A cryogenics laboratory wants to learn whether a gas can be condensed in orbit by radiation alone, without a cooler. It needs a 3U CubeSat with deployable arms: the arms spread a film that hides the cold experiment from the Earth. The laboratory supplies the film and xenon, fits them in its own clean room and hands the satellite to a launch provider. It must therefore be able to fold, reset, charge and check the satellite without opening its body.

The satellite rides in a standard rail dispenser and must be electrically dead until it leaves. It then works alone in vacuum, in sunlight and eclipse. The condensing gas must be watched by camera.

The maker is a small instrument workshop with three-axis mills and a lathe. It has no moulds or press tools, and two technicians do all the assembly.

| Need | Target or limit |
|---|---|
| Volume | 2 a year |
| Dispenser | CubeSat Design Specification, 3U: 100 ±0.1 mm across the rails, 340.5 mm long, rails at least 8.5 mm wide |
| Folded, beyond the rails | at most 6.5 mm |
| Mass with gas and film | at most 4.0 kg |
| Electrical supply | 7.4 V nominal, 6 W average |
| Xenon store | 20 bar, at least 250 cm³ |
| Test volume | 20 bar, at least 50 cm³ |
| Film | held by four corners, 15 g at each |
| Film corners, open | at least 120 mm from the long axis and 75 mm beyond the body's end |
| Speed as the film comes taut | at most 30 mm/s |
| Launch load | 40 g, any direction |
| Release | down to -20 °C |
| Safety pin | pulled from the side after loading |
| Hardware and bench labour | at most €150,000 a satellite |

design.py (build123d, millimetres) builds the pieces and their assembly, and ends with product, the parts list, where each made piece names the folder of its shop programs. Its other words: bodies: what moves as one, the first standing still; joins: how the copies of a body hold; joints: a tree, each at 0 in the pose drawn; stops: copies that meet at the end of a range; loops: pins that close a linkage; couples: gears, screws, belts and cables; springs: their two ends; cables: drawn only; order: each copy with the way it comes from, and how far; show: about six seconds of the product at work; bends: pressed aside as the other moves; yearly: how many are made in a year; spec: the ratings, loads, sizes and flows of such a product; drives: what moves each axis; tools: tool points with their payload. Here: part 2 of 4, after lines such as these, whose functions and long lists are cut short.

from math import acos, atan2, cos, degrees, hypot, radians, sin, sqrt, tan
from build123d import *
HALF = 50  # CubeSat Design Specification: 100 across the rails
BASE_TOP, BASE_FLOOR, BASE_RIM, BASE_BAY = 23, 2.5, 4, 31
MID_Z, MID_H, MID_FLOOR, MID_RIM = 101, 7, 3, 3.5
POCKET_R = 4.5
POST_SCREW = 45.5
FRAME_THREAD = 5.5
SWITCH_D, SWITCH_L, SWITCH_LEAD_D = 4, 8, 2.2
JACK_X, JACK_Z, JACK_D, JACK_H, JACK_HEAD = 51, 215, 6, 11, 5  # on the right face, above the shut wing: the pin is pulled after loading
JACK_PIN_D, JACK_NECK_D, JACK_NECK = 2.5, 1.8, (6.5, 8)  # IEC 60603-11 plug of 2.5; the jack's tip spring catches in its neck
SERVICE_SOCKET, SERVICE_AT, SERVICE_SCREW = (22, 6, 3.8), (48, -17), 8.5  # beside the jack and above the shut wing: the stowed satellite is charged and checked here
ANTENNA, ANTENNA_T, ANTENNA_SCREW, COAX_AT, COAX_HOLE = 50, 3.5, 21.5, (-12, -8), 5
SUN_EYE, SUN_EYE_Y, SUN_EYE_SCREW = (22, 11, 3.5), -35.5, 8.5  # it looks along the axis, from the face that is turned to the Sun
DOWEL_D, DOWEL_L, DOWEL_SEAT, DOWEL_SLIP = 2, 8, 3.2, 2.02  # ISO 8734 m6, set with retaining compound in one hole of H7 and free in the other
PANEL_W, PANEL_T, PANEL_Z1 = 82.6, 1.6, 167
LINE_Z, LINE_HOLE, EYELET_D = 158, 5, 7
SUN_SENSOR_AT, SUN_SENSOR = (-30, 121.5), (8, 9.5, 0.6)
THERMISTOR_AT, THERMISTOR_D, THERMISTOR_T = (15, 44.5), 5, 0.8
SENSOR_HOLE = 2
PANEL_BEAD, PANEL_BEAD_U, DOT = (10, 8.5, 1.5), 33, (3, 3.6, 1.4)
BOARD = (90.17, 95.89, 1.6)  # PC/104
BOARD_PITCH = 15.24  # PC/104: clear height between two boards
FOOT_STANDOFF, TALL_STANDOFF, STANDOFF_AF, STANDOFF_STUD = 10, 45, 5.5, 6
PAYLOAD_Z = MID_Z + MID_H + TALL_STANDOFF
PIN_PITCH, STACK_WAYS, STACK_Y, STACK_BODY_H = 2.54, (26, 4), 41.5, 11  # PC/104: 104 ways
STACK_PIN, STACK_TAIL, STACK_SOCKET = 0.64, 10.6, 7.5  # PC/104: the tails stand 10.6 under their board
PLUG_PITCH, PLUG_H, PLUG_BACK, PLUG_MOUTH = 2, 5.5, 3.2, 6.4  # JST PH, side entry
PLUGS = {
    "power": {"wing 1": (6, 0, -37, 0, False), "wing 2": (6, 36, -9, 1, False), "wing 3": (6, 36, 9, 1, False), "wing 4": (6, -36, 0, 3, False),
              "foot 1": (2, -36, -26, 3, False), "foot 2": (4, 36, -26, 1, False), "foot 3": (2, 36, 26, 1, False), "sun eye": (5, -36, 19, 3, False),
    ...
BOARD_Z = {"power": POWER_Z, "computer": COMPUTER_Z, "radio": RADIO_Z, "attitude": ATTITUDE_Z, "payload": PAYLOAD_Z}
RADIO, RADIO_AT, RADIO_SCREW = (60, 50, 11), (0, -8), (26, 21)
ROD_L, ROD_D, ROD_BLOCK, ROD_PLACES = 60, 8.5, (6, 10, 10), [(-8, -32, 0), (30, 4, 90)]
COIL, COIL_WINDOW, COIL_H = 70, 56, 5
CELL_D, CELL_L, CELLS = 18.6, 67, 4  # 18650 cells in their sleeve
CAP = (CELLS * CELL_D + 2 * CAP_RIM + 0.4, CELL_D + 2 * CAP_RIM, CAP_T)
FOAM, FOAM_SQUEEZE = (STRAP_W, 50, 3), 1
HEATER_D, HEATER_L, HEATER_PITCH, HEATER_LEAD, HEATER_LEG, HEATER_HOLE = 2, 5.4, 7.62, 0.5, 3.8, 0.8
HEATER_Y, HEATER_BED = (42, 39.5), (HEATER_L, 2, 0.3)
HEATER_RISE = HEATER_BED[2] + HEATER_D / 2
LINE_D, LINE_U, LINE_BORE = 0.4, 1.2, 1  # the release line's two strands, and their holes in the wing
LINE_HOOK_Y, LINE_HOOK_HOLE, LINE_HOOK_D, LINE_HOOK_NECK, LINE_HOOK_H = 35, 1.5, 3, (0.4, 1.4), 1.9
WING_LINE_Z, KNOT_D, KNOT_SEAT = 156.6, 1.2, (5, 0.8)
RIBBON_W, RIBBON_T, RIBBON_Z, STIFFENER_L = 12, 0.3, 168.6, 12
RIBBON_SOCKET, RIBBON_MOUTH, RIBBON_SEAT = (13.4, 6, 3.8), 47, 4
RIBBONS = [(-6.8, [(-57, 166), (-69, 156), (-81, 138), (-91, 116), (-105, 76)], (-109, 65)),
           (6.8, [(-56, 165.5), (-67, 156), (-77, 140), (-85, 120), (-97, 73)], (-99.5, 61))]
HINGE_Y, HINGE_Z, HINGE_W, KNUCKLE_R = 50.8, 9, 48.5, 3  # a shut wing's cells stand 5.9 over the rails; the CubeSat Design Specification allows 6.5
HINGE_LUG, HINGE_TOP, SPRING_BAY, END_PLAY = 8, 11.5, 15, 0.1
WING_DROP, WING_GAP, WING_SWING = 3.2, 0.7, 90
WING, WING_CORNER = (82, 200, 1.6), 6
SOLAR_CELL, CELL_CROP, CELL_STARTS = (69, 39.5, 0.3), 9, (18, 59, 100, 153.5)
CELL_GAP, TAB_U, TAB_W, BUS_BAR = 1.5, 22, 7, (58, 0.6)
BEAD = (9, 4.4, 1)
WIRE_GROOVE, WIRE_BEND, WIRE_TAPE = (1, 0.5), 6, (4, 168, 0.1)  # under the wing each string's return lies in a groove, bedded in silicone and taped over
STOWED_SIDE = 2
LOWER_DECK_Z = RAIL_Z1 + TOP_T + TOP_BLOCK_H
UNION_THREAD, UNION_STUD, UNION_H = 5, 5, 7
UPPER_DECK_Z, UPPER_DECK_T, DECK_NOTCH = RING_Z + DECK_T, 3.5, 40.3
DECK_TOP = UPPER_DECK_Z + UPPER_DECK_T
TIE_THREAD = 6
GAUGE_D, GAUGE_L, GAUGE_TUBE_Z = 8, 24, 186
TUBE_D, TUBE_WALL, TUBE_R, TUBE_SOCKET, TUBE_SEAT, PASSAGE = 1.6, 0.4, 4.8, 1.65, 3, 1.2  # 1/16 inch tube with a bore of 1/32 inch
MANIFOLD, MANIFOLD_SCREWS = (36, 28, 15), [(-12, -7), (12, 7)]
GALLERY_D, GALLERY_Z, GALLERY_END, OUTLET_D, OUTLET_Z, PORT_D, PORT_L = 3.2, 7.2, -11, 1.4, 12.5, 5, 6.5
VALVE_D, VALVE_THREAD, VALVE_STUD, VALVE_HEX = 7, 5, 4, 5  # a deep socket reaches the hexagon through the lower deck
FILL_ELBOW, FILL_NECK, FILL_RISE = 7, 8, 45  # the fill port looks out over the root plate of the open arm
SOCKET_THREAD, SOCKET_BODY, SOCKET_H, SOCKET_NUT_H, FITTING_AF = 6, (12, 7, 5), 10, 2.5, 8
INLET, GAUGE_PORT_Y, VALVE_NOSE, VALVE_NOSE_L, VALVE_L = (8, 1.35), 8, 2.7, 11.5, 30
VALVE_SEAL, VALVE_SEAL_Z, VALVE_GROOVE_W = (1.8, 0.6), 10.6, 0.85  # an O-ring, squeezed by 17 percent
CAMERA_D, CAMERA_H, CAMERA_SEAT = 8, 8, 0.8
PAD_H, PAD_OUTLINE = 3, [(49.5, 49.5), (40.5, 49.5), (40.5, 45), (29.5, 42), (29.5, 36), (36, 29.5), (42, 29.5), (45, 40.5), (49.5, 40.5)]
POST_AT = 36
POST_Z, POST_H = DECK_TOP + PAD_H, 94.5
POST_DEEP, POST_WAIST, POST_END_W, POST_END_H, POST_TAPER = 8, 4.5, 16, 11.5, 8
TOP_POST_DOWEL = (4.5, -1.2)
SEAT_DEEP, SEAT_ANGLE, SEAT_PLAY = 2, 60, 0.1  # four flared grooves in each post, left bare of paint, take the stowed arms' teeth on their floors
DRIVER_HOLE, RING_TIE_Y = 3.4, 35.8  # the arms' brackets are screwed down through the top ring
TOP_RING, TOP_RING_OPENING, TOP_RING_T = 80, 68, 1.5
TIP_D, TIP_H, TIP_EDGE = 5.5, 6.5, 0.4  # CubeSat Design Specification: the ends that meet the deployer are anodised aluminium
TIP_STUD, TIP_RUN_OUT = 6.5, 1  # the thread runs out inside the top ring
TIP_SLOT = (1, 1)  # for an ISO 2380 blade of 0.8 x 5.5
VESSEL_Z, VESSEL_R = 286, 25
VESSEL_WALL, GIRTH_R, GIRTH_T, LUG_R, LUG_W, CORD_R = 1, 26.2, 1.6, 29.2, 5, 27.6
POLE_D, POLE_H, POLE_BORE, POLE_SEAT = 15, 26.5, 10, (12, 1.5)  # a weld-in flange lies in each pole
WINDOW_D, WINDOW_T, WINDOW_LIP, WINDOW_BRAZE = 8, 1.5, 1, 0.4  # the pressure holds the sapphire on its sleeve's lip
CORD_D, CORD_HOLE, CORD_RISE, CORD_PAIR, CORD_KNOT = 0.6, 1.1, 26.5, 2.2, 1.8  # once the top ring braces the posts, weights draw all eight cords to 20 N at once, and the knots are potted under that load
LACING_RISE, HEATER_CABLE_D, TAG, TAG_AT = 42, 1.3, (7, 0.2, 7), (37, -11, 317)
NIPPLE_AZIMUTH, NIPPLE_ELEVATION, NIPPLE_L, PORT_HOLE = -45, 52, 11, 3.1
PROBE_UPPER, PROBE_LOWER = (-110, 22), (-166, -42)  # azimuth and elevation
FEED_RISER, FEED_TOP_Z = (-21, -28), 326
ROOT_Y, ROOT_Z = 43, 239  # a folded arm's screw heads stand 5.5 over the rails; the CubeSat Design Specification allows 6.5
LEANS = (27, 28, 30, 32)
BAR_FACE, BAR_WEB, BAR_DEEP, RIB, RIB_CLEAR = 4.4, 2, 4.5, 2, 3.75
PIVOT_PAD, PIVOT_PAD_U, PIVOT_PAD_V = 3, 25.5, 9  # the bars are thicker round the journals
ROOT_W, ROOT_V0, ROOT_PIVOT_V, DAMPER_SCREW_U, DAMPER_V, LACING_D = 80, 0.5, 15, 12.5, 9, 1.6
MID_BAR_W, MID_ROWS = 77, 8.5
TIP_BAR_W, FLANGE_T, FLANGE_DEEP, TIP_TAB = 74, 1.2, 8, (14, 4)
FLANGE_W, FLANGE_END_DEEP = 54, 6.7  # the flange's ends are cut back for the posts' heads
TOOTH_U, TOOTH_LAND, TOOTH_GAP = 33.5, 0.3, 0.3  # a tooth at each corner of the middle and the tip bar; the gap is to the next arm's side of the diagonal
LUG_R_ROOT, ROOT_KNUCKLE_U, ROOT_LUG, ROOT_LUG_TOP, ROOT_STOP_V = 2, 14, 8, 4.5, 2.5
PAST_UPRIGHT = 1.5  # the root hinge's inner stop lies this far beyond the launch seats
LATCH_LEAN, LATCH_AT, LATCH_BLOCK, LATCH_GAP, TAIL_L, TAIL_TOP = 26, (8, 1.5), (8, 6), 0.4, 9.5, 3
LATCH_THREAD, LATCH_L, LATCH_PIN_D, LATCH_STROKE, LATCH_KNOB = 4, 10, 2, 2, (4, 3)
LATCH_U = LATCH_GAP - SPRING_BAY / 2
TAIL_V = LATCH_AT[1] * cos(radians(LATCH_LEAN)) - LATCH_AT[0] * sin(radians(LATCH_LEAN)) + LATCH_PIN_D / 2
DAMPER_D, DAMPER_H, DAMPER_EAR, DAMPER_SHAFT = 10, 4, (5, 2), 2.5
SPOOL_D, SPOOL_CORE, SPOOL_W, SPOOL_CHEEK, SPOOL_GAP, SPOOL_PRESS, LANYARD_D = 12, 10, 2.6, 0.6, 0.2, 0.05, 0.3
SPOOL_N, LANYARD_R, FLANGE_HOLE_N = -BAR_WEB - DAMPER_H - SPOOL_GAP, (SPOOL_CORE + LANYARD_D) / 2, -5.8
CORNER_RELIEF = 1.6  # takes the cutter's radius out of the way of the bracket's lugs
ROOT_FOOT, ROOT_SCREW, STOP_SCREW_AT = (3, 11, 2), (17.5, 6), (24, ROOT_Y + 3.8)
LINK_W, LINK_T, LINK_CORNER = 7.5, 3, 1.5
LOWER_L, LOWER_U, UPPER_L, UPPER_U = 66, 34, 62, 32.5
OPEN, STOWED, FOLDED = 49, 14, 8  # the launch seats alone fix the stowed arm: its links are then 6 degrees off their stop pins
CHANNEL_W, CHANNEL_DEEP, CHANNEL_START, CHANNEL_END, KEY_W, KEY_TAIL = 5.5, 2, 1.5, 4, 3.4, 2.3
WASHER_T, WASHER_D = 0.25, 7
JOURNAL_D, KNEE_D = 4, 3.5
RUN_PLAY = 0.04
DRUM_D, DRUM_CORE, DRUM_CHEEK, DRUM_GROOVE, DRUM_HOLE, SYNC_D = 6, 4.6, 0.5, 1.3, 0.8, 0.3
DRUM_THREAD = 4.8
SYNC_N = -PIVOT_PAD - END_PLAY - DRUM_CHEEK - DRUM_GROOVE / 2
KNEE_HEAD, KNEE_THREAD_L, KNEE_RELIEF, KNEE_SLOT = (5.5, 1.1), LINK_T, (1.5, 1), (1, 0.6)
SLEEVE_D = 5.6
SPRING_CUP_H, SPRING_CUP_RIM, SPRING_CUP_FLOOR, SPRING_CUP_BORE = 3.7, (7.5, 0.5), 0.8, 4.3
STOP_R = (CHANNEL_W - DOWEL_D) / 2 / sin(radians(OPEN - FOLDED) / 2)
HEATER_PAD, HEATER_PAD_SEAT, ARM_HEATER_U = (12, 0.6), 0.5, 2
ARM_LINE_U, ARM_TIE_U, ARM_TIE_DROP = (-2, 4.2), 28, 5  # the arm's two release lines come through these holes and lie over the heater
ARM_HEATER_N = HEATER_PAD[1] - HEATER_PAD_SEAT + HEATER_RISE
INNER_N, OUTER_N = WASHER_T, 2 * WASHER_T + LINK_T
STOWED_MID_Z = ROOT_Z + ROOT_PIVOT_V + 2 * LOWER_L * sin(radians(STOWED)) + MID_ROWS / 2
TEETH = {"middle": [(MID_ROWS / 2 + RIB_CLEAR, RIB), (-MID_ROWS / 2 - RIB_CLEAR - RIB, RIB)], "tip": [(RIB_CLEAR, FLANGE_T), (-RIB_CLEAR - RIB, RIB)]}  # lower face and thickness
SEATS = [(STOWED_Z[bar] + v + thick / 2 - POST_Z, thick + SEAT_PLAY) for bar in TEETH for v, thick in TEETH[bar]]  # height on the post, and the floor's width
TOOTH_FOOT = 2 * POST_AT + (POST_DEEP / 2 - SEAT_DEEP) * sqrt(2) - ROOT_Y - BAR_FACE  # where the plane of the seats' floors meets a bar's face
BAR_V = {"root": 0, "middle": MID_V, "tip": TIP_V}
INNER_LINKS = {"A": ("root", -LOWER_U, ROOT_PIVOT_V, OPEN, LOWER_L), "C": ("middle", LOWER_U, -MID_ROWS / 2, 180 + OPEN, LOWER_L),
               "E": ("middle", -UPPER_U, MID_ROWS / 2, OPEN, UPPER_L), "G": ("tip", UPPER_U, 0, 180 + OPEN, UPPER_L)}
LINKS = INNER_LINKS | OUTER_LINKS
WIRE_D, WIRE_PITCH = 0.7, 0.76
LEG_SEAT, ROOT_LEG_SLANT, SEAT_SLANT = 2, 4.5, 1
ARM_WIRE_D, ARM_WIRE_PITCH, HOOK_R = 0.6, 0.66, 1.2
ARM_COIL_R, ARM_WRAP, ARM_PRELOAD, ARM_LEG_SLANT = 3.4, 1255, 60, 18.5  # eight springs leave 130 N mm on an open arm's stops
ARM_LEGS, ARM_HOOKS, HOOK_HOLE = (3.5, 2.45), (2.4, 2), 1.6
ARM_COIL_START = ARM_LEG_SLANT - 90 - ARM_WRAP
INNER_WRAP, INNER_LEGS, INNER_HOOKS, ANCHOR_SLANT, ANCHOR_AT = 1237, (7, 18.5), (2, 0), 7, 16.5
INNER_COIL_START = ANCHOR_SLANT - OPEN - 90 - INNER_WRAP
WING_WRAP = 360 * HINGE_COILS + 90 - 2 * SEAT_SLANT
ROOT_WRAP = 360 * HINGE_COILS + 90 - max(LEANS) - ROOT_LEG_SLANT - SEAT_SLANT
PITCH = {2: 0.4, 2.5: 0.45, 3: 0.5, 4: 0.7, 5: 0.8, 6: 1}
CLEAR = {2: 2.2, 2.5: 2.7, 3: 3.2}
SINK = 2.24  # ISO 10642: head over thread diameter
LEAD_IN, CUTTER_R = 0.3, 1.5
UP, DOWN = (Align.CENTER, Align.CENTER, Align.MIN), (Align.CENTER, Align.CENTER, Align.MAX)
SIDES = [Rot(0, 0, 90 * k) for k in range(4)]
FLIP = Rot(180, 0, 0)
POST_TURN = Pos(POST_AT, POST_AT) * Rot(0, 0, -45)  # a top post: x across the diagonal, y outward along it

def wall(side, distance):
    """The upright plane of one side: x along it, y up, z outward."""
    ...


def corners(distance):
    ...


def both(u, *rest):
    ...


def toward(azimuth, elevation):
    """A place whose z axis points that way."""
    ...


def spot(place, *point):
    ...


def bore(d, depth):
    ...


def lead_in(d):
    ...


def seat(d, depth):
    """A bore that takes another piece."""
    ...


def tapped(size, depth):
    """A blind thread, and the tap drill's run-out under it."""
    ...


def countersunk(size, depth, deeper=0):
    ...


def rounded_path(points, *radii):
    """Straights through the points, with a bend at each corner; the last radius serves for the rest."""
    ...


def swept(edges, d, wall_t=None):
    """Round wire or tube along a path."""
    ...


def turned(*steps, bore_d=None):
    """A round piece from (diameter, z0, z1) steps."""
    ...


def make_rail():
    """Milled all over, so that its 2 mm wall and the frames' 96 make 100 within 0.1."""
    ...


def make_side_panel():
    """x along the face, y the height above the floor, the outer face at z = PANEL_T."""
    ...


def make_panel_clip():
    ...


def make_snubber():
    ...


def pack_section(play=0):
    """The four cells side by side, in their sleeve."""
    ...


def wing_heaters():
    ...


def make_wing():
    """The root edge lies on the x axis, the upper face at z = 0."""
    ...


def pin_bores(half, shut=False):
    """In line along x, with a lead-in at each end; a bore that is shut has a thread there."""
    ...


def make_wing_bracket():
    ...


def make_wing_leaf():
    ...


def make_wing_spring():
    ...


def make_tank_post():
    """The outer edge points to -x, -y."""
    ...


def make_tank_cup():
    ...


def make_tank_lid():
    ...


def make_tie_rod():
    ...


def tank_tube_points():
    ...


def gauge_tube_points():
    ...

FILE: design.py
def feed_tube_points():
    nipple, centre = toward(NIPPLE_AZIMUTH, NIPPLE_ELEVATION), Vector(0, 0, VESSEL_Z - DECK_TOP)
    top = centre + spot(nipple, 0, 0, (FEED_TOP_Z - VESSEL_Z) / sin(radians(NIPPLE_ELEVATION)))
    x, y = FEED_RISER
    return [(0, TUBE_SEAT - MANIFOLD[1] / 2, OUTLET_Z), (0, y, OUTLET_Z), (x, y, OUTLET_Z), (x, y, top.Z), top, centre + spot(nipple, 0, 0, VESSEL_R + NIPPLE_L - TUBE_SEAT)]


def make_tank_tube():
    return swept(rounded_path(tank_tube_points(), TUBE_R), TUBE_D, TUBE_WALL)


def make_gauge_tube():
    return swept(rounded_path(gauge_tube_points(), TUBE_R), TUBE_D, TUBE_WALL)


def make_feed_tube():
    return swept(rounded_path(feed_tube_points(), TUBE_R), TUBE_D, TUBE_WALL)


# ================================================================ Vessel bay
def make_corner_pad():
    """The post's axis is the origin; the foot stands in the upper deck's corner."""
    (x0, _), (x1, _) = PAD_OUTLINE[1], PAD_OUTLINE[0]
    with BuildPart() as pad, Locations((-POST_AT, -POST_AT)):
        with BuildSketch() as outline, Locations((-POST_AT, -POST_AT)):
            Polygon(*PAD_OUTLINE, align=None)
        extrude(amount=PAD_H)
        with Locations(((x0 + x1) / 2, (x0 + x1) / 2)):
            Box(x1 - x0, x1 - x0, UPPER_DECK_T, align=DOWN)
        with Locations((POST_SCREW, POST_SCREW)):
            Hole(CLEAR[2.5] / 2)
        with Locations(Pos(POST_AT, POST_AT) * FLIP):
            countersunk(2.5, PAD_H)
        with Locations(POST_TURN * Pos(TOP_POST_DOWEL)):
            Hole(DOWEL_SLIP / 2)
    return pad.part


def make_top_post():
    """x across the diagonal, y outward along it."""
    waist, end = POST_WAIST / 2, POST_END_W / 2
    with BuildPart() as post:
        with BuildSketch(Plane.XZ):
            flank = [(end, 0), (end, POST_END_H), (waist, POST_END_H + POST_TAPER), (waist, POST_H - POST_END_H - POST_TAPER), (end, POST_H - POST_END_H), (end, POST_H)]
            Polygon(*flank, *[(-x, z) for x, z in reversed(flank)], align=None)
        extrude(amount=POST_DEEP / 2, both=True)
        with BuildSketch():
            y = POST_DEEP / 2
            Polygon((-end, -y), (end, -y), (end, y - end + waist), (waist, y), (-waist, y), (-end, y - end + waist), align=None)
        extrude(amount=POST_H, mode=Mode.INTERSECT)
        with Locations(FLIP, Pos(0, 0, POST_H)):
            tapped(2.5, TIE_THREAD)
        with Locations(Pos(TOP_POST_DOWEL) * FLIP):
            bore(DOWEL_D, DOWEL_L - PAD_H + 1)
        with Locations(wall(2, POST_DEEP / 2) * Pos(0, VESSEL_Z - POST_Z)), GridLocations(CORD_PAIR, 2 * CORD_RISE, 2, 2):
            bore(CORD_HOLE, POST_DEEP)
        with Locations(wall(2, POST_DEEP / 2) * Pos(0, STOWED_MID_Z - ARM_TIE_DROP - POST_Z)):
            bore(LACING_D, POST_DEEP)
        with BuildSketch(Plane.YZ):
            flare = SEAT_DEEP * tan(radians(SEAT_ANGLE / 2))
            for z, floor in SEATS:
                with Locations((POST_DEEP / 2, z)):
                    Polygon((0, -floor / 2 - flare), (0, floor / 2 + flare), (-SEAT_DEEP, floor / 2), (-SEAT_DEEP, -floor / 2), align=None)
        extrude(amount=end, both=True, mode=Mode.SUBTRACT)
    return post.part


def make_top_ring():
    with BuildPart() as ring:
        with BuildSketch() as outline:
            Rectangle(TOP_RING, TOP_RING)
            chamfer(outline.vertices(), POST_WAIST / 2)
            RectangleRounded(TOP_RING_OPENING, TOP_RING_OPENING, 3 * POCKET_R, mode=Mode.SUBTRACT)
            with Locations(*corners(POST_AT)):
                Circle(CLEAR[2.5] / 2, mode=Mode.SUBTRACT)
            for d, places in ((DRIVER_HOLE, both(ROOT_SCREW[0], ROOT_SCREW[1] - ROOT_Y)), (LACING_D, [(ARM_LINE_U[1], -RING_TIE_Y)])):
                with Locations(*SIDES), Locations(*places):
                    Circle(d / 2, mode=Mode.SUBTRACT)
        extrude(amount=TOP_RING_T)
    return ring.part


def make_post_tip():
    """Tightened to 0.4 N m, it clamps the top ring on its post against the pull of the vessel's cords and of the stowed arms."""
    with BuildPart() as tip:
        add(turned((2.5, -TIP_STUD, 0), (TIP_D, 0, TIP_H)))
        chamfer(tip.edges().group_by(Axis.Z)[-1], TIP_EDGE)
        chamfer(tip.edges().group_by(Axis.Z)[0], LEAD_IN)
        with Locations((0, 0, TIP_H)):
            Box(2 * TIP_D, *TIP_SLOT, align=DOWN, mode=Mode.SUBTRACT)
    return tip.part


def vessel_half():
    """A hemisphere with a seat at its pole."""
    with BuildPart() as half:
        Sphere(VESSEL_R, arc_size1=0, align=None)
        Cylinder(POLE_D / 2, POLE_H, align=UP)
        Sphere(VESSEL_R - VESSEL_WALL, rotation=(0, 0, 90), mode=Mode.SUBTRACT)
        with Locations((0, 0, POLE_H)):
            bore(POLE_BORE, POLE_H)
            bore(POLE_SEAT[0] + 0.1, POLE_SEAT[1])
    return half.part


def upper_ports():
    return [(NIPPLE_AZIMUTH, NIPPLE_ELEVATION), PROBE_UPPER]


def lower_ports():
    return [(-PROBE_LOWER[0], -PROBE_LOWER[1])]


def make_vessel_dome():
    with BuildPart() as dome:
        add(vessel_half())
        with Locations(*[toward(*port) * Pos(0, 0, VESSEL_R + 1) for port in upper_ports()]):
            bore(PORT_HOLE, 3 * VESSEL_WALL)
    return dome.part


def make_vessel_bowl():
    """Drawn pole up; the girth ring takes the dome's rim and carries the cords' lugs."""
    with BuildPart() as bowl:
        add(vessel_half())
        with BuildSketch(Plane.XY.offset(-GIRTH_T / 2)) as girth:
            Circle(GIRTH_R)
            Rectangle(3 * LUG_R, LUG_W)
            Rectangle(LUG_W, 3 * LUG_R)
            Circle(LUG_R, mode=Mode.INTERSECT)
            Circle(VESSEL_R - VESSEL_WALL / 2, mode=Mode.SUBTRACT)
            with PolarLocations(CORD_R, 4), GridLocations(0, CORD_PAIR, 1, 2):
                Circle(CORD_HOLE / 2, mode=Mode.SUBTRACT)
        extrude(amount=GIRTH_T)
        bore(2 * VESSEL_R + 0.1, GIRTH_T)
        with Locations(*[toward(*port) * Pos(0, 0, VESSEL_R + 1) for port in lower_ports()]):
            bore(PORT_HOLE, 3 * VESSEL_WALL)
    return bowl.part


# ================================================================ Arms
def pivot(link):
    """A link's place on its bar's face, x along the link."""
    _, u, v, heading, _ = LINKS[link]
    return Pos(u, v) * Rot(0, 0, heading)


def stop_pin_place(link):
    """Half way between the link's open and folded headings; inner links fold clockwise, outer ones the other way."""
    return pivot(link) * Rot(0, 0, (OPEN - FOLDED) / 2 * (-1 if link in INNER_LINKS else 1)) * Pos(STOP_R, 0)


def hook_place(start, leg):
    """From a pivot: the spring's hook hangs over the rim of this hole."""
    return Rot(0, 0, start) * Pos(ARM_COIL_R, 0.15 - leg)


def anchor_place(link):
    """Clear of the folded link."""
    return pivot(link) * Rot(0, 0, ANCHOR_SLANT - OPEN) * Pos(ANCHOR_AT, -ARM_COIL_R - (ARM_WIRE_D + DOWEL_D) / 2)


def pivots(bar, width, v0, v1):
    """A pad at each end of the bar, and the holes for the links' journals, stop pins and springs."""
    with Locations(*both((width / 2 + PIVOT_PAD_U) / 2, 0)):
        strip(width / 2 - PIVOT_PAD_U, v0, v1, PIVOT_PAD)
    for link in (name for name in LINKS if LINKS[name][0] == bar):
        with Locations(pivot(link) * Pos(0, 0, -PIVOT_PAD) * FLIP):
            seat(JOURNAL_D, PIVOT_PAD)
        with Locations(stop_pin_place(link)):
            Hole(DOWEL_D / 2)
        with Locations(anchor_place(link) if link in INNER_LINKS else pivot(link) * hook_place(ARM_COIL_START, ARM_LEGS[0])):
            Hole((DOWEL_D if link in INNER_LINKS else HOOK_HOLE) / 2)


def strip(width, v0, v1, deep):
    """A length of a bar's section, back from its face at z = 0."""
    with Locations((0, v0)):
        Box(width, v1 - v0, deep, align=(Align.CENTER, Align.MIN, Align.MAX))


def tooth_outline(width):
    """In (u, n): the inner slope lies on a seat's floor, and the outer one keeps clear of the next arm's tooth."""
    point = (ROOT_Y + BAR_FACE - TOOTH_GAP + TOOTH_FOOT) / 2
    land = min(width / 2, point + TOOTH_LAND / 2)
    n = TOOTH_FOOT - land + TOOTH_LAND
    outer = [(width / 2, n + width / 2 - land)] * (land < width / 2)
    return [(TOOTH_U, 0), (TOOTH_U, TOOTH_FOOT - TOOTH_U), (land - TOOTH_LAND, n), (land, n), *outer, (width / 2, 0)]


def teeth(bar, width):
    for v, thick in TEETH[bar]:
        with BuildSketch(Plane.XZ.offset(-v)) as pair:
            Polygon(*tooth_outline(width), align=None)
            mirror(about=Plane.YZ)
        extrude(pair.sketch, amount=thick, dir=(0, 1, 0))


def make_root_plate():
    """The face lies at z = 0, the hinge's axis behind it on y = 0."""
    rib = ROOT_PIVOT_V + RIB_CLEAR
    with BuildPart() as plate:
        strip(ROOT_W, ROOT_V0, rib, BAR_WEB)
        strip(ROOT_W, rib, rib + RIB, BAR_DEEP)
        with Locations(*both(ROOT_KNUCKLE_U + ROOT_LUG / 2, 0)):  # pads that meet the bracket just past upright
            strip(ROOT_LUG, ROOT_STOP_V, ROOT_LUG_TOP, BAR_FACE - LUG_R_ROOT * cos(radians(PAST_UPRIGHT)) - ROOT_LUG_TOP * sin(radians(PAST_UPRIGHT)))
        knuckle = ROOT_KNUCKLE_U - SPRING_BAY / 2
        with BuildSketch(Plane.YZ.offset(SPRING_BAY / 2)), Locations((0, -BAR_FACE)):
            Circle(LUG_R_ROOT)
            Rectangle(2 * LUG_R_ROOT, BAR_FACE - BAR_WEB / 2, align=(Align.CENTER, Align.MIN))
        extrude(amount=knuckle)
        with Locations((knuckle / 2 - ROOT_KNUCKLE_U, 0, -BAR_WEB / 2)):  # the other knuckle is square, and carries the latch's tail
            strip(knuckle, -LUG_R_ROOT, LUG_R_ROOT, BAR_FACE + LUG_R_ROOT - BAR_WEB / 2)
            strip(knuckle, TAIL_V, TAIL_TOP, BAR_FACE + TAIL_L - BAR_WEB / 2)
        with Locations((0, 0, -BAR_FACE)):
            pin_bores(ROOT_KNUCKLE_U)
        with Locations(*both(ROOT_KNUCKLE_U + CORNER_RELIEF, ROOT_V0)):
            Hole(CORNER_RELIEF)
        pivots("root", ROOT_W, PIVOT_PAD_V, rib)
        with Locations(*both(DAMPER_SCREW_U, DAMPER_V)):
            Hole(2 / 2)
    return plate.part


def make_middle_bar():
    rib = MID_ROWS / 2 + RIB_CLEAR
    with BuildPart() as bar:
        strip(MID_BAR_W, -rib, rib, BAR_WEB)
        strip(MID_BAR_W, rib, rib + RIB, BAR_DEEP)
        strip(MID_BAR_W, -rib - RIB, -rib, BAR_DEEP)
        teeth("middle", MID_BAR_W)
        Box(HEATER_PAD[0] + 0.2, 2 * (rib + RIB), HEATER_PAD_SEAT, align=DOWN, mode=Mode.SUBTRACT)
        pivots("middle", MID_BAR_W, -rib, rib)
        heater_holes(LACING_D)
        with Locations(*both(ARM_TIE_U, 0)):
            Hole(LACING_D / 2)
    return bar.part


def heater_holes(lead_hole):
    with Locations((ARM_HEATER_U, -HEATER_PITCH / 2), (ARM_HEATER_U, HEATER_PITCH / 2)):
        Hole(lead_hole / 2)
    with Locations(*[(u, 0) for u in ARM_LINE_U]):
        Hole(LACING_D / 2)


def make_heater_pad():
    """Its small holes keep the heater's leads clear of the bar."""
    with BuildPart() as pad:
        Box(HEATER_PAD[0], MID_ROWS + 2 * (RIB_CLEAR + RIB), HEATER_PAD[1], align=UP)
        heater_holes(HEATER_HOLE)
    return pad.part


def make_tip_bar():
    with BuildPart() as bar:
        strip(TIP_BAR_W, -RIB_CLEAR, RIB_CLEAR, BAR_WEB)
        strip(TIP_BAR_W, -RIB_CLEAR - RIB, -RIB_CLEAR, BAR_DEEP)
        strip(TIP_BAR_W, RIB_CLEAR, RIB_CLEAR + FLANGE_T, FLANGE_END_DEEP)
        strip(FLANGE_W, RIB_CLEAR, RIB_CLEAR + FLANGE_T, FLANGE_DEEP)
        teeth("tip", TIP_BAR_W)
        pivots("tip", TIP_BAR_W, -RIB_CLEAR, RIB_CLEAR)
        Hole(LACING_D / 2)
        with Locations(wall(2, RIB_CLEAR + FLANGE_T)), Locations((LANYARD_R, FLANGE_HOLE_N), (-ARM_LINE_U[1], FLANGE_HOLE_N)):  # for the lanyard and the launch tie
            bore(LACING_D, FLANGE_T)
        with BuildSketch(Plane.XZ.offset(-RIB_CLEAR)) as tab:  # the shield is laced to this eye
            with Locations((0, -FLANGE_DEEP)):
                Trapezoid(*TIP_TAB, 45, rotation=180, align=(Align.CENTER, Align.MIN))
            with Locations((0, -FLANGE_DEEP - TIP_TAB[1] / 2)):
                Circle(LACING_D / 2, mode=Mode.SUBTRACT)
        extrude(amount=-FLANGE_T)
    return bar.part


def link(length, knee_hole):
    """A channel, open at the back; the drum's tongue lies in the key slot, and the stop pin meets one flange when open and the other when folded."""
    with BuildPart() as channel:
        with BuildSketch(), Locations((length / 2, 0)):
            RectangleRounded(length + LINK_W, LINK_W, LINK_CORNER)
        extrude(amount=LINK_T)
        with BuildSketch():
            with Locations(((length + CHANNEL_START - CHANNEL_END) / 2, 0)):
                RectangleRounded(length - CHANNEL_START - CHANNEL_END, CHANNEL_W, 1.2)
            with Locations((KEY_TAIL, 0)):
                RectangleRounded(4 * KEY_TAIL, KEY_W, 1)
        extrude(amount=CHANNEL_DEEP, mode=Mode.SUBTRACT)
        Hole(CLEAR[2] / 2)
        with Locations((length, 0, LINK_T)):
            bore(knee_hole, LINK_T)
            if knee_hole == KNEE_D:  # round a thread the face stays flat, for the knee screw's shoulder
                lead_in(knee_hole)
        if knee_hole != KNEE_D:  # an inner link's spring lies in front of it
            with Locations(hook_place(INNER_COIL_START, INNER_LEGS[0])):
                Hole(HOOK_HOLE / 2)
    return channel.part


def make_lower_inner_link():
    return link(LOWER_L, 2)


def make_lower_outer_link():
    return link(LOWER_L, KNEE_D)


def make_upper_inner_link():
    return link(UPPER_L, 2)


def make_upper_outer_link():
    return link(UPPER_L, KNEE_D)


def drum(link_n):
    """A link's journal, with the synchronising cord's drum behind the bar. The bar's face is z = 0."""
    front = -PIVOT_PAD - END_PLAY
    back, top = front - 2 * DRUM_CHEEK - DRUM_GROOVE, link_n + CHANNEL_DEEP
    with BuildPart() as piece:
        with BuildSketch(Plane.XZ):
            journal, cheek, core = (JOURNAL_D - RUN_PLAY) / 2, DRUM_D / 2, DRUM_CORE / 2
            Polygon((0, back), (cheek, back), (cheek, back + DRUM_CHEEK), (core, back + DRUM_CHEEK), (core, front - DRUM_CHEEK), (cheek, front - DRUM_CHEEK),
                    (cheek, front), (journal, front), (journal, top - LEAD_IN), (journal - LEAD_IN, top), (0, top), align=None)
        revolve()
        with Locations((0, 0, top)):
            bore(2, DRUM_THREAD)
            bore(2 - PITCH[2], top - back)
        with Locations(*[(0, s * (KEY_W - RUN_PLAY + JOURNAL_D) / 2, link_n) for s in (-1, 1)]):
            Box(JOURNAL_D, JOURNAL_D, CHANNEL_DEEP, align=UP, mode=Mode.SUBTRACT)
        with Locations(wall(3, DRUM_D / 2) * Pos(0, SYNC_N)):  # the cord is bonded in this hole
            bore(DRUM_HOLE, DRUM_D)
    return piece.part


def make_short_drum():
    return drum(INNER_N)


def make_long_drum():
    return drum(OUTER_N)


def make_knee_screw():
    """The shoulder seats on the inner link at z = 0."""
    shoulder = WASHER_T + LINK_T + END_PLAY
    with BuildPart() as screw:
        add(turned((2, -KNEE_THREAD_L, -KNEE_RELIEF[1]), (KNEE_RELIEF[0], -KNEE_RELIEF[1], 0), (KNEE_D - RUN_PLAY, 0, shoulder), (KNEE_HEAD[0], shoulder, shoulder + KNEE_HEAD[1])))
        chamfer(screw.edges().group_by(Axis.Z)[-1] + screw.edges().group_by(Axis.Z)[0], 0.3)
        with Locations((0, 0, shoulder + KNEE_HEAD[1])):
            Box(2 * KNEE_HEAD[0], *KNEE_SLOT, align=DOWN, mode=Mode.SUBTRACT)
    return screw.part


def make_spring_sleeve():
    return turned((SLEEVE_D, 0, OUTER_N), bore_d=JOURNAL_D)


def make_spring_cup():
    """The pivot screw holds it on an inner link; the spring's coil lies round it, under its rim."""
    rim_d, rim_t = SPRING_CUP_RIM
    with BuildPart() as cup:
        add(turned((SLEEVE_D, 0, SPRING_CUP_H), (rim_d, SPRING_CUP_H - rim_t, SPRING_CUP_H), bore_d=CLEAR[2]))
        with Locations((0, 0, SPRING_CUP_H)):
            bore(SPRING_CUP_BORE, SPRING_CUP_H - SPRING_CUP_FLOOR)
    return cup.part


def make_arm_bracket():
    """x along the pin, y inward, z up."""
    deck, lug = DECK_TOP - ROOT_Z, ROOT_KNUCKLE_U + END_PLAY
    with BuildPart() as bracket:
        with Locations((0, ROOT_FOOT[0], deck)):
            Box(2 * (lug + ROOT_LUG), ROOT_FOOT[1] - ROOT_FOOT[0], ROOT_FOOT[2], align=(Align.CENTER, Align.MIN, Align.MIN))
        with Locations(*both(lug + ROOT_LUG / 2, -LUG_R_ROOT, deck)):
            Box(ROOT_LUG, LUG_R_ROOT + ROOT_FOOT[0], ROOT_LUG_TOP - deck, align=(Align.CENTER, Align.MIN, Align.MIN))
        with Locations((LATCH_U, LATCH_AT[0], deck)):
            Box(*LATCH_BLOCK, ROOT_LUG_TOP - deck, align=(Align.MIN, Align.CENTER, Align.MIN))
        with Locations(wall(1, LATCH_U + LATCH_BLOCK[0]) * Pos(LATCH_AT)):
            seat(LATCH_THREAD, LATCH_BLOCK[0])
        pin_bores(lug + ROOT_LUG, shut=True)
        with Locations(*both(*ROOT_SCREW)):
            Hole(CLEAR[2] / 2)
    return bracket.part


def make_lanyard_spool():
    """It is pressed on the damper's knurled shaft; the lanyard's knot lies behind the hole in its cheek."""
    with BuildPart() as spool:
        add(turned((SPOOL_D, 0, SPOOL_CHEEK), (SPOOL_CORE, SPOOL_CHEEK, SPOOL_W - SPOOL_CHEEK), (SPOOL_D, SPOOL_W - SPOOL_CHEEK, SPOOL_W)))
        with Locations(FLIP):
            seat(DAMPER_SHAFT - SPOOL_PRESS, SPOOL_W)
        with Locations((SPOOL_CORE / 2, 0, SPOOL_W)):
            bore(DRUM_HOLE, SPOOL_W - SPOOL_CHEEK)
    return spool.part

# ================================================================ Bought parts
def make_damper():
    """Its flange lies on z = 0."""
    with BuildPart() as damper:
        with BuildSketch():
            SlotCenterToCenter(2 * DAMPER_SCREW_U, DAMPER_EAR[0])
            with Locations(*both(DAMPER_SCREW_U, 0)):
                Circle(CLEAR[2] / 2, mode=Mode.SUBTRACT)
        extrude(amount=DAMPER_EAR[1])
        Cylinder(DAMPER_D / 2, DAMPER_H, align=UP)
        add(turned((DAMPER_SHAFT + RUN_PLAY, 1, DAMPER_H), (DAMPER_D - 2 + RUN_PLAY, 1, DAMPER_H - 1)), mode=Mode.SUBTRACT)
    return damper.part


def make_damper_rotor():
    return turned((DAMPER_D - 2, 1 + RUN_PLAY, DAMPER_H - 1 - RUN_PLAY), (DAMPER_SHAFT, 2, DAMPER_H + SPOOL_GAP + SPOOL_W))


def make_latch_body():
    """Its nose end lies on z = 0; the pin's collar runs in the room inside."""
    with BuildPart() as sleeve:
        add(turned((LATCH_THREAD, 0, LATCH_L), bore_d=LATCH_PIN_D + RUN_PLAY))
        add(turned((LATCH_PIN_D + 0.8, 2, 3 + LATCH_STROKE)), mode=Mode.SUBTRACT)
        with Locations(*both(LATCH_THREAD - 0.5, 0, LATCH_L)):  # flats for the key
            Box(LATCH_THREAD, LATCH_THREAD, LATCH_L - LATCH_BLOCK[0], align=DOWN, mode=Mode.SUBTRACT)
    return sleeve.part


def make_latch_pin():
    with BuildPart() as pin:
        add(turned((LATCH_PIN_D, -LATCH_STROKE, LATCH_L + END_PLAY), (LATCH_PIN_D + 0.7, 2, 3), (LATCH_KNOB[0], LATCH_L + END_PLAY, LATCH_L + LATCH_KNOB[1])))
        chamfer(pin.edges().group_by(Axis.Z)[0], 0.2)
    return pin.part


def make_line_hook():
    low, high = LINE_HOOK_NECK
    return turned((LINE_HOOK_HOLE - 0.05, -BOARD[2] - 0.6, 0), (LINE_HOOK_D, 0, low), (2 * LINE_U - LINE_D, low, high), (LINE_HOOK_D, high, LINE_HOOK_H))


def make_wire_tape():
    with BuildPart() as tape:
        Box(*WIRE_TAPE, align=UP)
    return tape.part


def make_service_socket():
    """It hangs under the deck ring with its keyed mouth toward -y."""
    width, deep, high = SERVICE_SOCKET
    with BuildPart() as socket:
        Box(width, deep, high, align=DOWN)
        with Locations(*both(SERVICE_SCREW, 0)):
            Hole(CLEAR[2] / 2)
        with BuildSketch(Plane.XZ.offset(deep / 2)), Locations((0, -high / 2)):
            Trapezoid(width / 2, high / 2, 80)
        extrude(amount=-deep / 2, mode=Mode.SUBTRACT)
    return socket.part


def make_screw(kind, size, length):
    with BuildPart() as screw:
        Cylinder(size / 2, length, align=DOWN)
        chamfer(screw.edges().group_by(Axis.Z)[0], 0.6 * PITCH[size])
        top = 0
        if kind == "ISO10642":
            Cone(size / 2, SINK * size / 2, (SINK - 1) * size / 2, align=DOWN)
        elif kind != "ISO4026":
            d, top = {("ISO7045", 2): (4, 1.6), ("ISO7045", 2.5): (5, 2.1), ("ISO7045", 3): (5.6, 2.4), ("ISO7380", 2.5): (4.7, 1.4), ("ISO4762", 2.5): (4.5, 2.5)}[kind, size]
            Cylinder(d / 2, top, align=UP)
            fillet(screw.edges().group_by(Axis.Z)[-1], 0.25 if kind == "ISO4762" else 0.7 * top)
        with BuildSketch(Plane.XY.offset(top)):
            if kind == "ISO7045":
                Rectangle(size, size / 4)
                Rectangle(size / 4, size)
            else:
                RegularPolygon(0.3 * size, 6)
        extrude(amount=-0.4 * size, mode=Mode.SUBTRACT)
    return screw.part


def make_dowel(length):
    with BuildPart() as dowel:
        Cylinder(DOWEL_D / 2, length, align=UP)
        chamfer(dowel.edges().filter_by(GeomType.CIRCLE), 0.2)
    return dowel.part


def make_eyelet():
    return turned((LINE_HOLE - 0.1, -PANEL_T, 0), (EYELET_D, 0, 0.3), bore_d=LINE_HOLE - 0.7)


def make_washer(bore_d):
    return turned((WASHER_D, 0, WASHER_T), bore_d=bore_d + 0.1)


def make_standoff(length):
    with BuildPart() as standoff:
        with BuildSketch():
            RegularPolygon(STANDOFF_AF / 2, 6, major_radius=False, rotation=30)
        extrude(amount=length)
        Cylinder(3 / 2, STANDOFF_STUD, align=DOWN)
        with Locations((0, 0, length)):
            bore(3, STANDOFF_STUD)
    return standoff.part


def make_plug(ways, pitch=PLUG_PITCH, high=PLUG_H, back=PLUG_BACK, mouth=PLUG_MOUTH):
    """A side-entry socket with its keyed plug in it; the mouth faces -y."""
    width = pitch * ways + 3.8
    with BuildPart() as plug:
        with Locations((0, back)):
            Box(width, back + mouth - 2, high, align=(Align.CENTER, Align.MAX, Align.MIN))
        with Locations((0, -mouth, high / 2)):
            Box(width - 2, 2, high - 1, align=(Align.CENTER, Align.MIN, Align.CENTER))
        with Locations((0, 2 - mouth, high)):
            Box(width - 5, 3, 0.5, align=(Align.CENTER, Align.MIN, Align.MAX), mode=Mode.SUBTRACT)
    return plug.part


def pin_rows(depth, play=0, mode=Mode.ADD):
    with GridLocations(0, PIN_PITCH, 1, STACK_WAYS[1]):
        Box((STACK_WAYS[0] - 1) * PIN_PITCH + STACK_PIN + play, STACK_PIN + play, depth, align=DOWN, mode=mode)


def make_stack_connector():
    with BuildPart() as connector:
        Box(STACK_WAYS[0] * PIN_PITCH, STACK_WAYS[1] * PIN_PITCH, STACK_BODY_H, align=UP)
        with Locations((0, 0, STACK_BODY_H)):
            pin_rows(STACK_SOCKET, 0.1, Mode.SUBTRACT)
    return connector.part


def make_stack_tails():
    """What a stack-through connector has under its board: the pins, in their spacer."""
    with BuildPart() as tails:
        Box(STACK_WAYS[0] * PIN_PITCH, STACK_WAYS[1] * PIN_PITCH, BOARD_PITCH - STACK_BODY_H - 0.4, align=DOWN)
        pin_rows(STACK_TAIL)
    return tails.part


def make_transceiver():
    with BuildPart() as radio:
        with BuildSketch():
            RectangleRounded(*RADIO[:2], 2)
        extrude(amount=RADIO[2])
        with Locations(wall(3, RADIO[0] / 2) * Pos(0, RADIO[2] / 2)):
            Cylinder(2, 3, align=UP)
        with Locations(FLIP), GridLocations(2 * RADIO_SCREW[0], 2 * RADIO_SCREW[1], 2, 2):
            bore(2.5, FRAME_THREAD)
    return radio.part


def make_torque_rod():
    with BuildPart() as rod:
        with Locations((0, 0, ROD_BLOCK[2] / 2 + 0.5)):
            Cylinder(ROD_D / 2, ROD_L - ROD_BLOCK[0], rotation=(0, 90, 0))
        with Locations(*both((ROD_L - ROD_BLOCK[0]) / 2, 0)):
            Box(*ROD_BLOCK, align=UP)
            with Locations(FLIP):
                bore(2, FRAME_THREAD)
    return rod.part


def make_air_coil():
    with BuildPart() as coil:
        with BuildSketch():
            RectangleRounded(COIL, COIL, 10)
            RectangleRounded(COIL_WINDOW, COIL_WINDOW, 3, mode=Mode.SUBTRACT)
        extrude(amount=-COIL_H)
    return coil.part


def make_battery():
    with BuildPart() as pack:
        extrude(Plane.XZ * pack_section(), amount=CELL_L / 2, both=True)
    return pack.part


def make_battery_pad():
    with BuildPart() as pad:
        Box(*FOAM, align=DOWN)
    return pad.part


def make_antenna():
    with BuildPart() as patch:
        with BuildSketch():
            RectangleRounded(ANTENNA, ANTENNA, 2)
            with Locations(*corners(ANTENNA_SCREW)):
                Circle(CLEAR[2] / 2, mode=Mode.SUBTRACT)
        extrude(amount=-ANTENNA_T)
        with Locations(COAX_AT):
            Cylinder(COAX_HOLE / 2 - 0.5, 2 * BASE_FLOOR, align=UP)
    return patch.part


def make_sun_eye():
    """A quadrant of photodiodes behind a pinhole; its socket stands through the base plate."""
    with BuildPart() as eye:
        with BuildSketch():
            RectangleRounded(*SUN_EYE[:2], 1.5)
            with Locations(*both(SUN_EYE_SCREW, 0)):
                Circle(CLEAR[2] / 2, mode=Mode.SUBTRACT)
        extrude(amount=-SUN_EYE[2])
        Cylinder(COAX_HOLE / 2 - 0.5, 2 * BASE_FLOOR, align=UP)
        with Locations(Pos(0, 0, -SUN_EYE[2]) * FLIP):
            bore(4, 0.5)
    return eye.part


def make_foot_switch():
    """The plunger is pressed flush by the floor."""
    return turned((SWITCH_D - 1.5, 0, 0.5), (SWITCH_D, 0.5, SWITCH_L))


def make_safety_jack():
    with BuildPart() as jack:
        Cylinder(JACK_D / 2, JACK_H, align=UP)
        add(make_safety_pin(), mode=Mode.SUBTRACT)
    return jack.part


def make_safety_pin():
    return turned((JACK_D, -JACK_HEAD, 0), (JACK_PIN_D, 0, JACK_NECK[0]), (JACK_NECK_D, *JACK_NECK), (JACK_PIN_D, JACK_NECK[1], JACK_H - 1))


def heater_points():
    return [(-HEATER_PITCH / 2, 0, -HEATER_LEG), (-HEATER_PITCH / 2, 0, 0), (HEATER_PITCH / 2, 0, 0), (HEATER_PITCH / 2, 0, -HEATER_LEG)]


def make_heater():
    with BuildPart() as resistor:
        Cylinder(HEATER_D / 2, HEATER_L, rotation=(0, 90, 0))
        fillet(resistor.edges().filter_by(GeomType.CIRCLE), 0.5)
        add(swept(rounded_path(heater_points(), 0.8), HEATER_LEAD))
    return resistor.part


def make_heater_bed():
    with BuildPart() as bed:
        Box(*HEATER_BED, align=UP)
    return bed.part


def make_release_line():
    """A loop round the hook, over both heaters, through the side panel and the shut wing; y inward from the wing's outer face."""
    face, board, r = HINGE_Y + WING_DROP + WING[2], PAYLOAD_Z + BOARD[2] - WING_LINE_Z, LINE_D / 2
    crown, wrap, neck = board + HEATER_RISE + HEATER_D / 2 + r, HEATER_D / 2 + r, board + LINE_HOOK_NECK[1] - r
    slope = atan2(crown - neck, HEATER_Y[1] - LINE_HOOK_Y - LINE_HOOK_D / 2)
    strand = [(KNOT_SEAT[1] - r, 0), (face - HEATER_Y[0], crown), (face - HEATER_Y[1] + wrap * tan(slope / 2), crown), (face - LINE_HOOK_Y - LINE_HOOK_D / 2, neck), (face - LINE_HOOK_Y + LINE_U, neck)]
    points = [(r, *strand[0]), *[(LINE_U, *point) for point in strand], *[(-LINE_U, *point) for point in reversed(strand)], (-r, *strand[0])]
    bends = (LINE_D, wrap, wrap, LINE_D, LINE_U - 0.05)
    with BuildPart() as line:
        add(swept(rounded_path(points, *bends, *reversed(bends)), LINE_D))
        with Locations((0, KNOT_SEAT[1] - KNOT_D / 2, 0)):
            Sphere(KNOT_D / 2)
    return line.part


def make_solar_cell():
    with BuildPart() as cell:
        with BuildSketch() as outline:
            Rectangle(*SOLAR_CELL[:2], align=(Align.CENTER, Align.MAX))
            chamfer(outline.vertices().group_by(Axis.Y)[0], CELL_CROP)
        extrude(amount=SOLAR_CELL[2])
    return cell.part


def make_interconnect():
    with BuildPart() as comb:
        with BuildSketch():
            Rectangle(*BUS_BAR, align=(Align.CENTER, Align.MIN))
            with GridLocations(TAB_U, 0, 3, 1):
                Rectangle(TAB_W, CELL_GAP, align=(Align.CENTER, Align.MIN))
        extrude(amount=SOLAR_CELL[2])
    return comb.part


def make_bead(width, length, height):
    with BuildPart() as bead:
        with BuildSketch():
            RectangleRounded(width, length, 0.45 * min(width, length))
        extrude(amount=height)
        fillet(bead.edges().group_by(Axis.Z)[-1], min(0.9 * height, 0.3 * min(width, length)))
    return bead.part


def make_sun_sensor():
    with BuildPart() as sensor:
        Box(*SUN_SENSOR, align=UP)
    return sensor.part


def make_thermistor():
    with BuildPart() as lug:
        with BuildSketch():
            Circle(THERMISTOR_D / 2)
            Rectangle(2, THERMISTOR_D, align=(Align.CENTER, Align.MAX))
            Circle(SENSOR_HOLE / 2, mode=Mode.SUBTRACT)
        extrude(amount=THERMISTOR_T)
    return lug.part


def ribbon_path(which):
    _, sag, end = RIBBONS[which]
    head, tail = Edge.make_line((RIBBON_SEAT - RIBBON_MOUTH, RIBBON_Z), (2 - HALF, RIBBON_Z)), Edge.make_line(sag[-1], end)
    return [head, Edge.make_spline([head @ 1, *map(Vector, sag)], [head % 1, tail % 0]), tail]


def make_ribbon(which):
    """Drawn in (y, z) as x, y, and as wide as z."""
    path = Wire(ribbon_path(which))
    with BuildPart() as ribbon:
        with BuildSketch(Plane(path @ 0, x_dir=(0, 1, 0), z_dir=path % 0)):
            Rectangle(RIBBON_T, RIBBON_W)
        sweep(path=path)
    return ribbon.part


def make_stiffener():
    with BuildPart() as stiffener:
        Box(STIFFENER_L, 0.2, RIBBON_W, align=(Align.MAX, Align.MAX, Align.CENTER))
    return stiffener.part


def make_ribbon_socket():
    """It hangs under the lower deck with its mouth at y = 0."""
    with BuildPart() as socket:
        Box(*RIBBON_SOCKET, align=(Align.CENTER, Align.MIN, Align.MAX))
        with Locations((0, 0, RIBBON_Z - LOWER_DECK_Z)):
            Box(RIBBON_W + 0.1, 2 * RIBBON_SEAT, RIBBON_T + 0.06, mode=Mode.SUBTRACT)
    return socket.part


def make_gauge():
    with BuildPart() as gauge:
        add(turned((GAUGE_D, 5 - GAUGE_L, 0), (GAUGE_D - 3, 4 - GAUGE_L, 5 - GAUGE_L)))
        with BuildSketch(Plane.XY.offset(-GAUGE_L)):
            RegularPolygon(GAUGE_D / 2, 6)
        extrude(amount=4)
        bore(2.5, TIE_THREAD)
        with Locations(Pos(0, 0, -GAUGE_L) * FLIP):
            bore(TUBE_D, TUBE_SEAT)
    return gauge.part


def make_feed_valve():
    with BuildPart() as valve:
        low, high = VALVE_SEAL_Z - VALVE_GROOVE_W / 2, VALVE_SEAL_Z + VALVE_GROOVE_W / 2
        add(turned((VALVE_D, VALVE_HEX - VALVE_L, 0), (VALVE_THREAD, 0, VALVE_STUD), (VALVE_NOSE, VALVE_STUD, low), (VALVE_SEAL[0], low, high), (VALVE_NOSE, high, VALVE_NOSE_L)))
        with BuildSketch(Plane.XY.offset(-VALVE_L)):
            RegularPolygon(VALVE_D / 2 + 0.1, 6, major_radius=False)
        extrude(amount=VALVE_HEX)
    return valve.part


def port_fitting(height):
    """A hexagon on a threaded stud."""
    with BuildPart() as fitting:
        with BuildSketch():
            RegularPolygon(FITTING_AF / 2, 6, major_radius=False)
        extrude(amount=3)
        Cylinder(PORT_D / 2, UNION_STUD, align=DOWN)
        Cylinder(FITTING_AF / 2 - 0.5, height, align=UP)
        chamfer(fitting.edges().group_by(Axis.Z)[-1], 0.5)
    return fitting.part


def make_fill_valve():
    """The elbow swivels on the stud, and is locked as that is tightened."""
    with BuildPart() as valve:
        add(port_fitting(FILL_ELBOW + 3))
        with Locations(Pos(0, 0, FILL_ELBOW) * Rot(-FILL_RISE, 0, 0)):
            Cylinder(FITTING_AF / 2 - 1, FILL_NECK, align=UP)
    return valve.part


def make_burst_disc():
    return port_fitting(6)


def make_deck_socket():
    """It comes through the deck from below; its body lies in the valley between two tanks, and the harness leaves it toward +x."""
    with BuildPart() as socket:
        add(turned((SOCKET_THREAD, -UPPER_DECK_T, SOCKET_NUT_H + 1), (SOCKET_THREAD - 1.2, SOCKET_NUT_H + 1, SOCKET_H)))
        with Locations((0, 0, -UPPER_DECK_T)):
            Box(*SOCKET_BODY, align=DOWN)
    return socket.part


def make_socket_nut():
    with BuildPart() as nut:
        with BuildSketch():
            RegularPolygon(FITTING_AF / 2, 6, major_radius=False)
            Circle(SOCKET_THREAD / 2, mode=Mode.SUBTRACT)
        extrude(amount=-SOCKET_NUT_H)
    return nut.part


def make_o_ring(bore_d, cord):
    with BuildPart() as ring:
        Torus((bore_d + cord) / 2, cord / 2)
    return ring.part


def make_union(size, stud):
    """A body's hexagon on a threaded stud, and the nut that grips the tube."""
    with BuildPart() as union:
        Cylinder(size / 2, stud, align=DOWN)
        Cylinder(2, UNION_H, align=UP)
        for across, z in ((size + 2, 0), (5, UNION_H - 3)):
            with BuildSketch(Plane.XY.offset(z)):
                RegularPolygon(across / 2, 6, major_radius=False)
            extrude(amount=3)
        Hole(PASSAGE / 2)
        with Locations((0, 0, UNION_H)):
            bore(TUBE_D, TUBE_SEAT)
    return union.part


def make_tag():
    """Adhesive tape, folded round a heater cable and stuck to itself."""
    with BuildPart() as tag:
        with BuildSketch():
            Circle((HEATER_CABLE_D + TAG[1]) / 2)
            Rectangle(TAG[0], TAG[1], align=(Align.MIN, Align.CENTER))
            Circle(HEATER_CABLE_D / 2, mode=Mode.SUBTRACT)
        extrude(amount=TAG[2] / 2, both=True)
    return tag.part


def make_camera():
    return turned((CAMERA_D, 0, CAMERA_H - 1.5), (CAMERA_D - 3, CAMERA_H - 1.5, CAMERA_H))


def make_window():
    return turned((WINDOW_D, -WINDOW_LIP - WINDOW_T, -WINDOW_LIP))


def make_window_sleeve():
    """The sapphire lies between the lip and the fillet of its maker's braze."""
    with BuildPart() as sleeve:
        add(turned((POLE_SEAT[0], -POLE_SEAT[1], 0), (POLE_BORE - 0.1, -2 * POLE_SEAT[1], 0), bore_d=WINDOW_D - 2 * WINDOW_LIP))
        with Locations((0, 0, -WINDOW_LIP)):
            bore(WINDOW_D, WINDOW_T)
            bore(WINDOW_D - 2 * WINDOW_BRAZE, 2 * POLE_SEAT[1])
    return sleeve.part


def make_strip_probe():
    """A strip with three cones, each with a silicon diode at its tip, on a feedthrough."""
    with BuildPart() as probe:
        add(turned((POLE_SEAT[0], -POLE_SEAT[1], 0), (5, 0, 2)))
        Box(4, 0.4, 2 * VESSEL_R - 4, align=DOWN)
        with Locations(*[wall(0, 0.2) * Pos(0, -14 - 15 * n) for n in range(3)]):
            Cone(1.2, 0.3, 4, align=UP)
    return probe.part


def make_wall_probe():
    with BuildPart() as probe:
        add(turned((PORT_HOLE - 0.1, -2, 0), (PORT_HOLE + 1.4, 0, 2)))
        with Locations((0, 0, -2)):
            Cone(0.3, PORT_HOLE / 2 - 0.05, 6, align=DOWN)
    return probe.part


def make_nipple():
    with BuildPart() as union:
        add(turned((PORT_HOLE - 0.1, -VESSEL_WALL, 0), (5, 0, 2.5), (3.2, 2.5, NIPPLE_L - 4)))
        with BuildSketch(Plane.XY.offset(NIPPLE_L - 4)):
            RegularPolygon(2, 6, major_radius=False)
        extrude(amount=4)
        Hole(PASSAGE / 2)
        with Locations((0, 0, NIPPLE_L)):
            bore(TUBE_D, TUBE_SEAT)
    return union.part


def make_cord():
    """From a post to the lug on +x and back, knotted outside the post and on both sides of the lug."""
    knot, lug = POST_DEEP / 2 + CORD_KNOT / 2, GIRTH_T / 2 + CORD_KNOT / 2
    half = [spot(POST_TURN, CORD_PAIR / 2, y, CORD_RISE) for y in (knot, -POST_DEEP / 2 - CORD_D)] + [Vector(CORD_R, CORD_PAIR / 2, lug)]
    points = half + [Vector(p.X, p.Y, -p.Z) for p in reversed(half)]
    with BuildPart() as cord:
        add(swept(rounded_path(points, CORD_D), CORD_D))
        with Locations(points[0], *points[2:4], points[-1]):
            Sphere(CORD_KNOT / 2)
    return cord.part


# ================================================================ Places
SIDE = range(4)
HINGES = [side * Pos(0, -HINGE_Y, HINGE_Z) for side in SIDES]
LEAVES = [HINGES[k] * Rot(-WING_SWING * (k == STOWED_SIDE), 0, 0) for k in SIDE]
WINGS = [leaf * Pos(0, -WING_GAP, -WING_DROP) for leaf in LEAVES]
WING_FACES = [Pos(), Pos(0, 0, -WING[2]) * Rot(0, 180, 0)]
ROOTS = [side * Pos(0, -ROOT_Y, ROOT_Z) for side in SIDES]
ARMS = [ROOTS[k] * Rot(90 + LEANS[k], 0, 0) * Pos(0, 0, BAR_FACE) for k in SIDE]
ALONG_PIN = Rot(0, 90, 0)
MANIFOLD_AT, VESSEL_AT = Pos(0, 0, DECK_TOP), Pos(0, 0, VESSEL_Z)
RIBBON_AT = [Pos(x, 0, 0) * Location(Plane.YZ) for x, *_ in RIBBONS]
CORNER_TURNS = [side * Rot(0, 0, 180) for side in SIDES]
PACK_AT, JACK_AT = Pos(0, 0, MID_Z + MID_FLOOR + CAP[1] / 2), wall(1, JACK_X) * Pos(0, JACK_Z) * FLIP
POSTS = [turn * Pos(0, 0, POST_Z) * POST_TURN for turn in CORNER_TURNS]
OTHER_CORD = Rot(0, 0, 90) * FLIP  # turns a post's cord over, to the lug on its other side


def on_bar(k, bar):
    return ARMS[k] * Pos(0, BAR_V[bar])


def on_pivot(k, name, n=0):
    return on_bar(k, LINKS[name][0]) * pivot(name) * Pos(0, 0, n)


def on_knee(k, name, n=0):
    return on_pivot(k, name, n) * Pos(LINKS[name][4], 0)


def link_n(name):
    return INNER_N if name in INNER_LINKS else OUTER_N


def on_pin(hinge, wrap, fixed_leg):
    """A hinge spring, centred on its pin, with its fixed leg that many degrees up from inward."""
    return hinge * Rot(fixed_leg, 0, 0) * ALONG_PIN * Pos(0, 0, -WIRE_PITCH * wrap / 720)


def wing_spring_at(k):
    return on_pin(HINGES[k], WING_WRAP, 90 - SEAT_SLANT)


def root_spring_at(k):
    return on_pin(ROOTS[k], ROOT_WRAP, (LEANS[k] - max(LEANS)) / 2 - SEAT_SLANT)


def arm_spring_at(k, name):
    return on_pivot(k, name, (INNER_N + LINK_T) * (name in INNER_LINKS) + ARM_WIRE_D / 2 + 0.05)


def pin_ends(hinge, half):
    return [hinge * wall(side, half) for side in (1, 3)]


def behind_bar(k, name, place):
    """A pin's place, flush with the back of the bar's pads."""
    return on_bar(k, LINKS[name][0]) * place(name) * Pos(0, 0, -PIVOT_PAD)


def heater_places():
    """The axis of each heater, along x: the wings' on the payload board, then the arms' on their middle bars."""
    return ([Pos(0, 0, PAYLOAD_Z + BOARD[2] + HEATER_RISE) * at for at in wing_heaters()],
            [on_bar(k, "middle") * Pos(ARM_HEATER_U, 0, ARM_HEATER_N) * Rot(0, 0, 90) for k in SIDE])


def stop_screw_at(k):
    lean = radians(LEANS[k])
    return SIDES[k] * Pos(STOP_SCREW_AT[0], -STOP_SCREW_AT[1], ROOT_Z - BAR_FACE * sin(lean) + ROOT_V0 * cos(lean) - 5) * FLIP


def damper_at(k):
    return on_bar(k, "root") * Pos(0, DAMPER_V, -BAR_WEB) * FLIP


def latch_at(k):
    """z points the way that the pin is pulled."""
    return ROOTS[k] * wall(1, LATCH_U) * Pos(LATCH_AT)


def plug_at(board, name):
    _, x, y, side, on_top = PLUGS[board][name]
    return Pos(x, y, BOARD_Z[board] + BOARD[2] * on_top) * SIDES[side] * Rot(0, 0 if on_top else 180, 0)


def plugs_of(ways):
    return [(board, name) for board in PLUGS for name in PLUGS[board] if PLUGS[board][name][0] == ways and name != "battery"]


def stiffener_at(which):
    tail = ribbon_path(which)[-1]
    return RIBBON_AT[which] * Pos(tail @ 1) * Rot(0, 0, degrees(atan2((tail % 1).Y, (tail % 1).X))) * Pos(0, -RIBBON_T / 2)


def sides(distance, places):
    return [wall(k, distance) * Pos(*place) for k in SIDE for place in places]


if __name__ == "__main__":
    rail, panel, clip, snubber = make_rail(), make_side_panel(), make_panel_clip(), make_snubber()
    wing, bracket, leaf, wing_spring = make_wing(), make_wing_bracket(), make_wing_leaf(), make_wing_spring()
    cell, comb, bead, panel_bead, dot = make_solar_cell(), make_interconnect(), make_bead(*BEAD), make_bead(*PANEL_BEAD), make_bead(*DOT)
    tank_post, cup, lid, tie_rod, tank_tube, gauge_tube = make_tank_post(), make_tank_cup(), make_tank_lid(), make_tie_rod(), make_tank_tube(), make_gauge_tube()
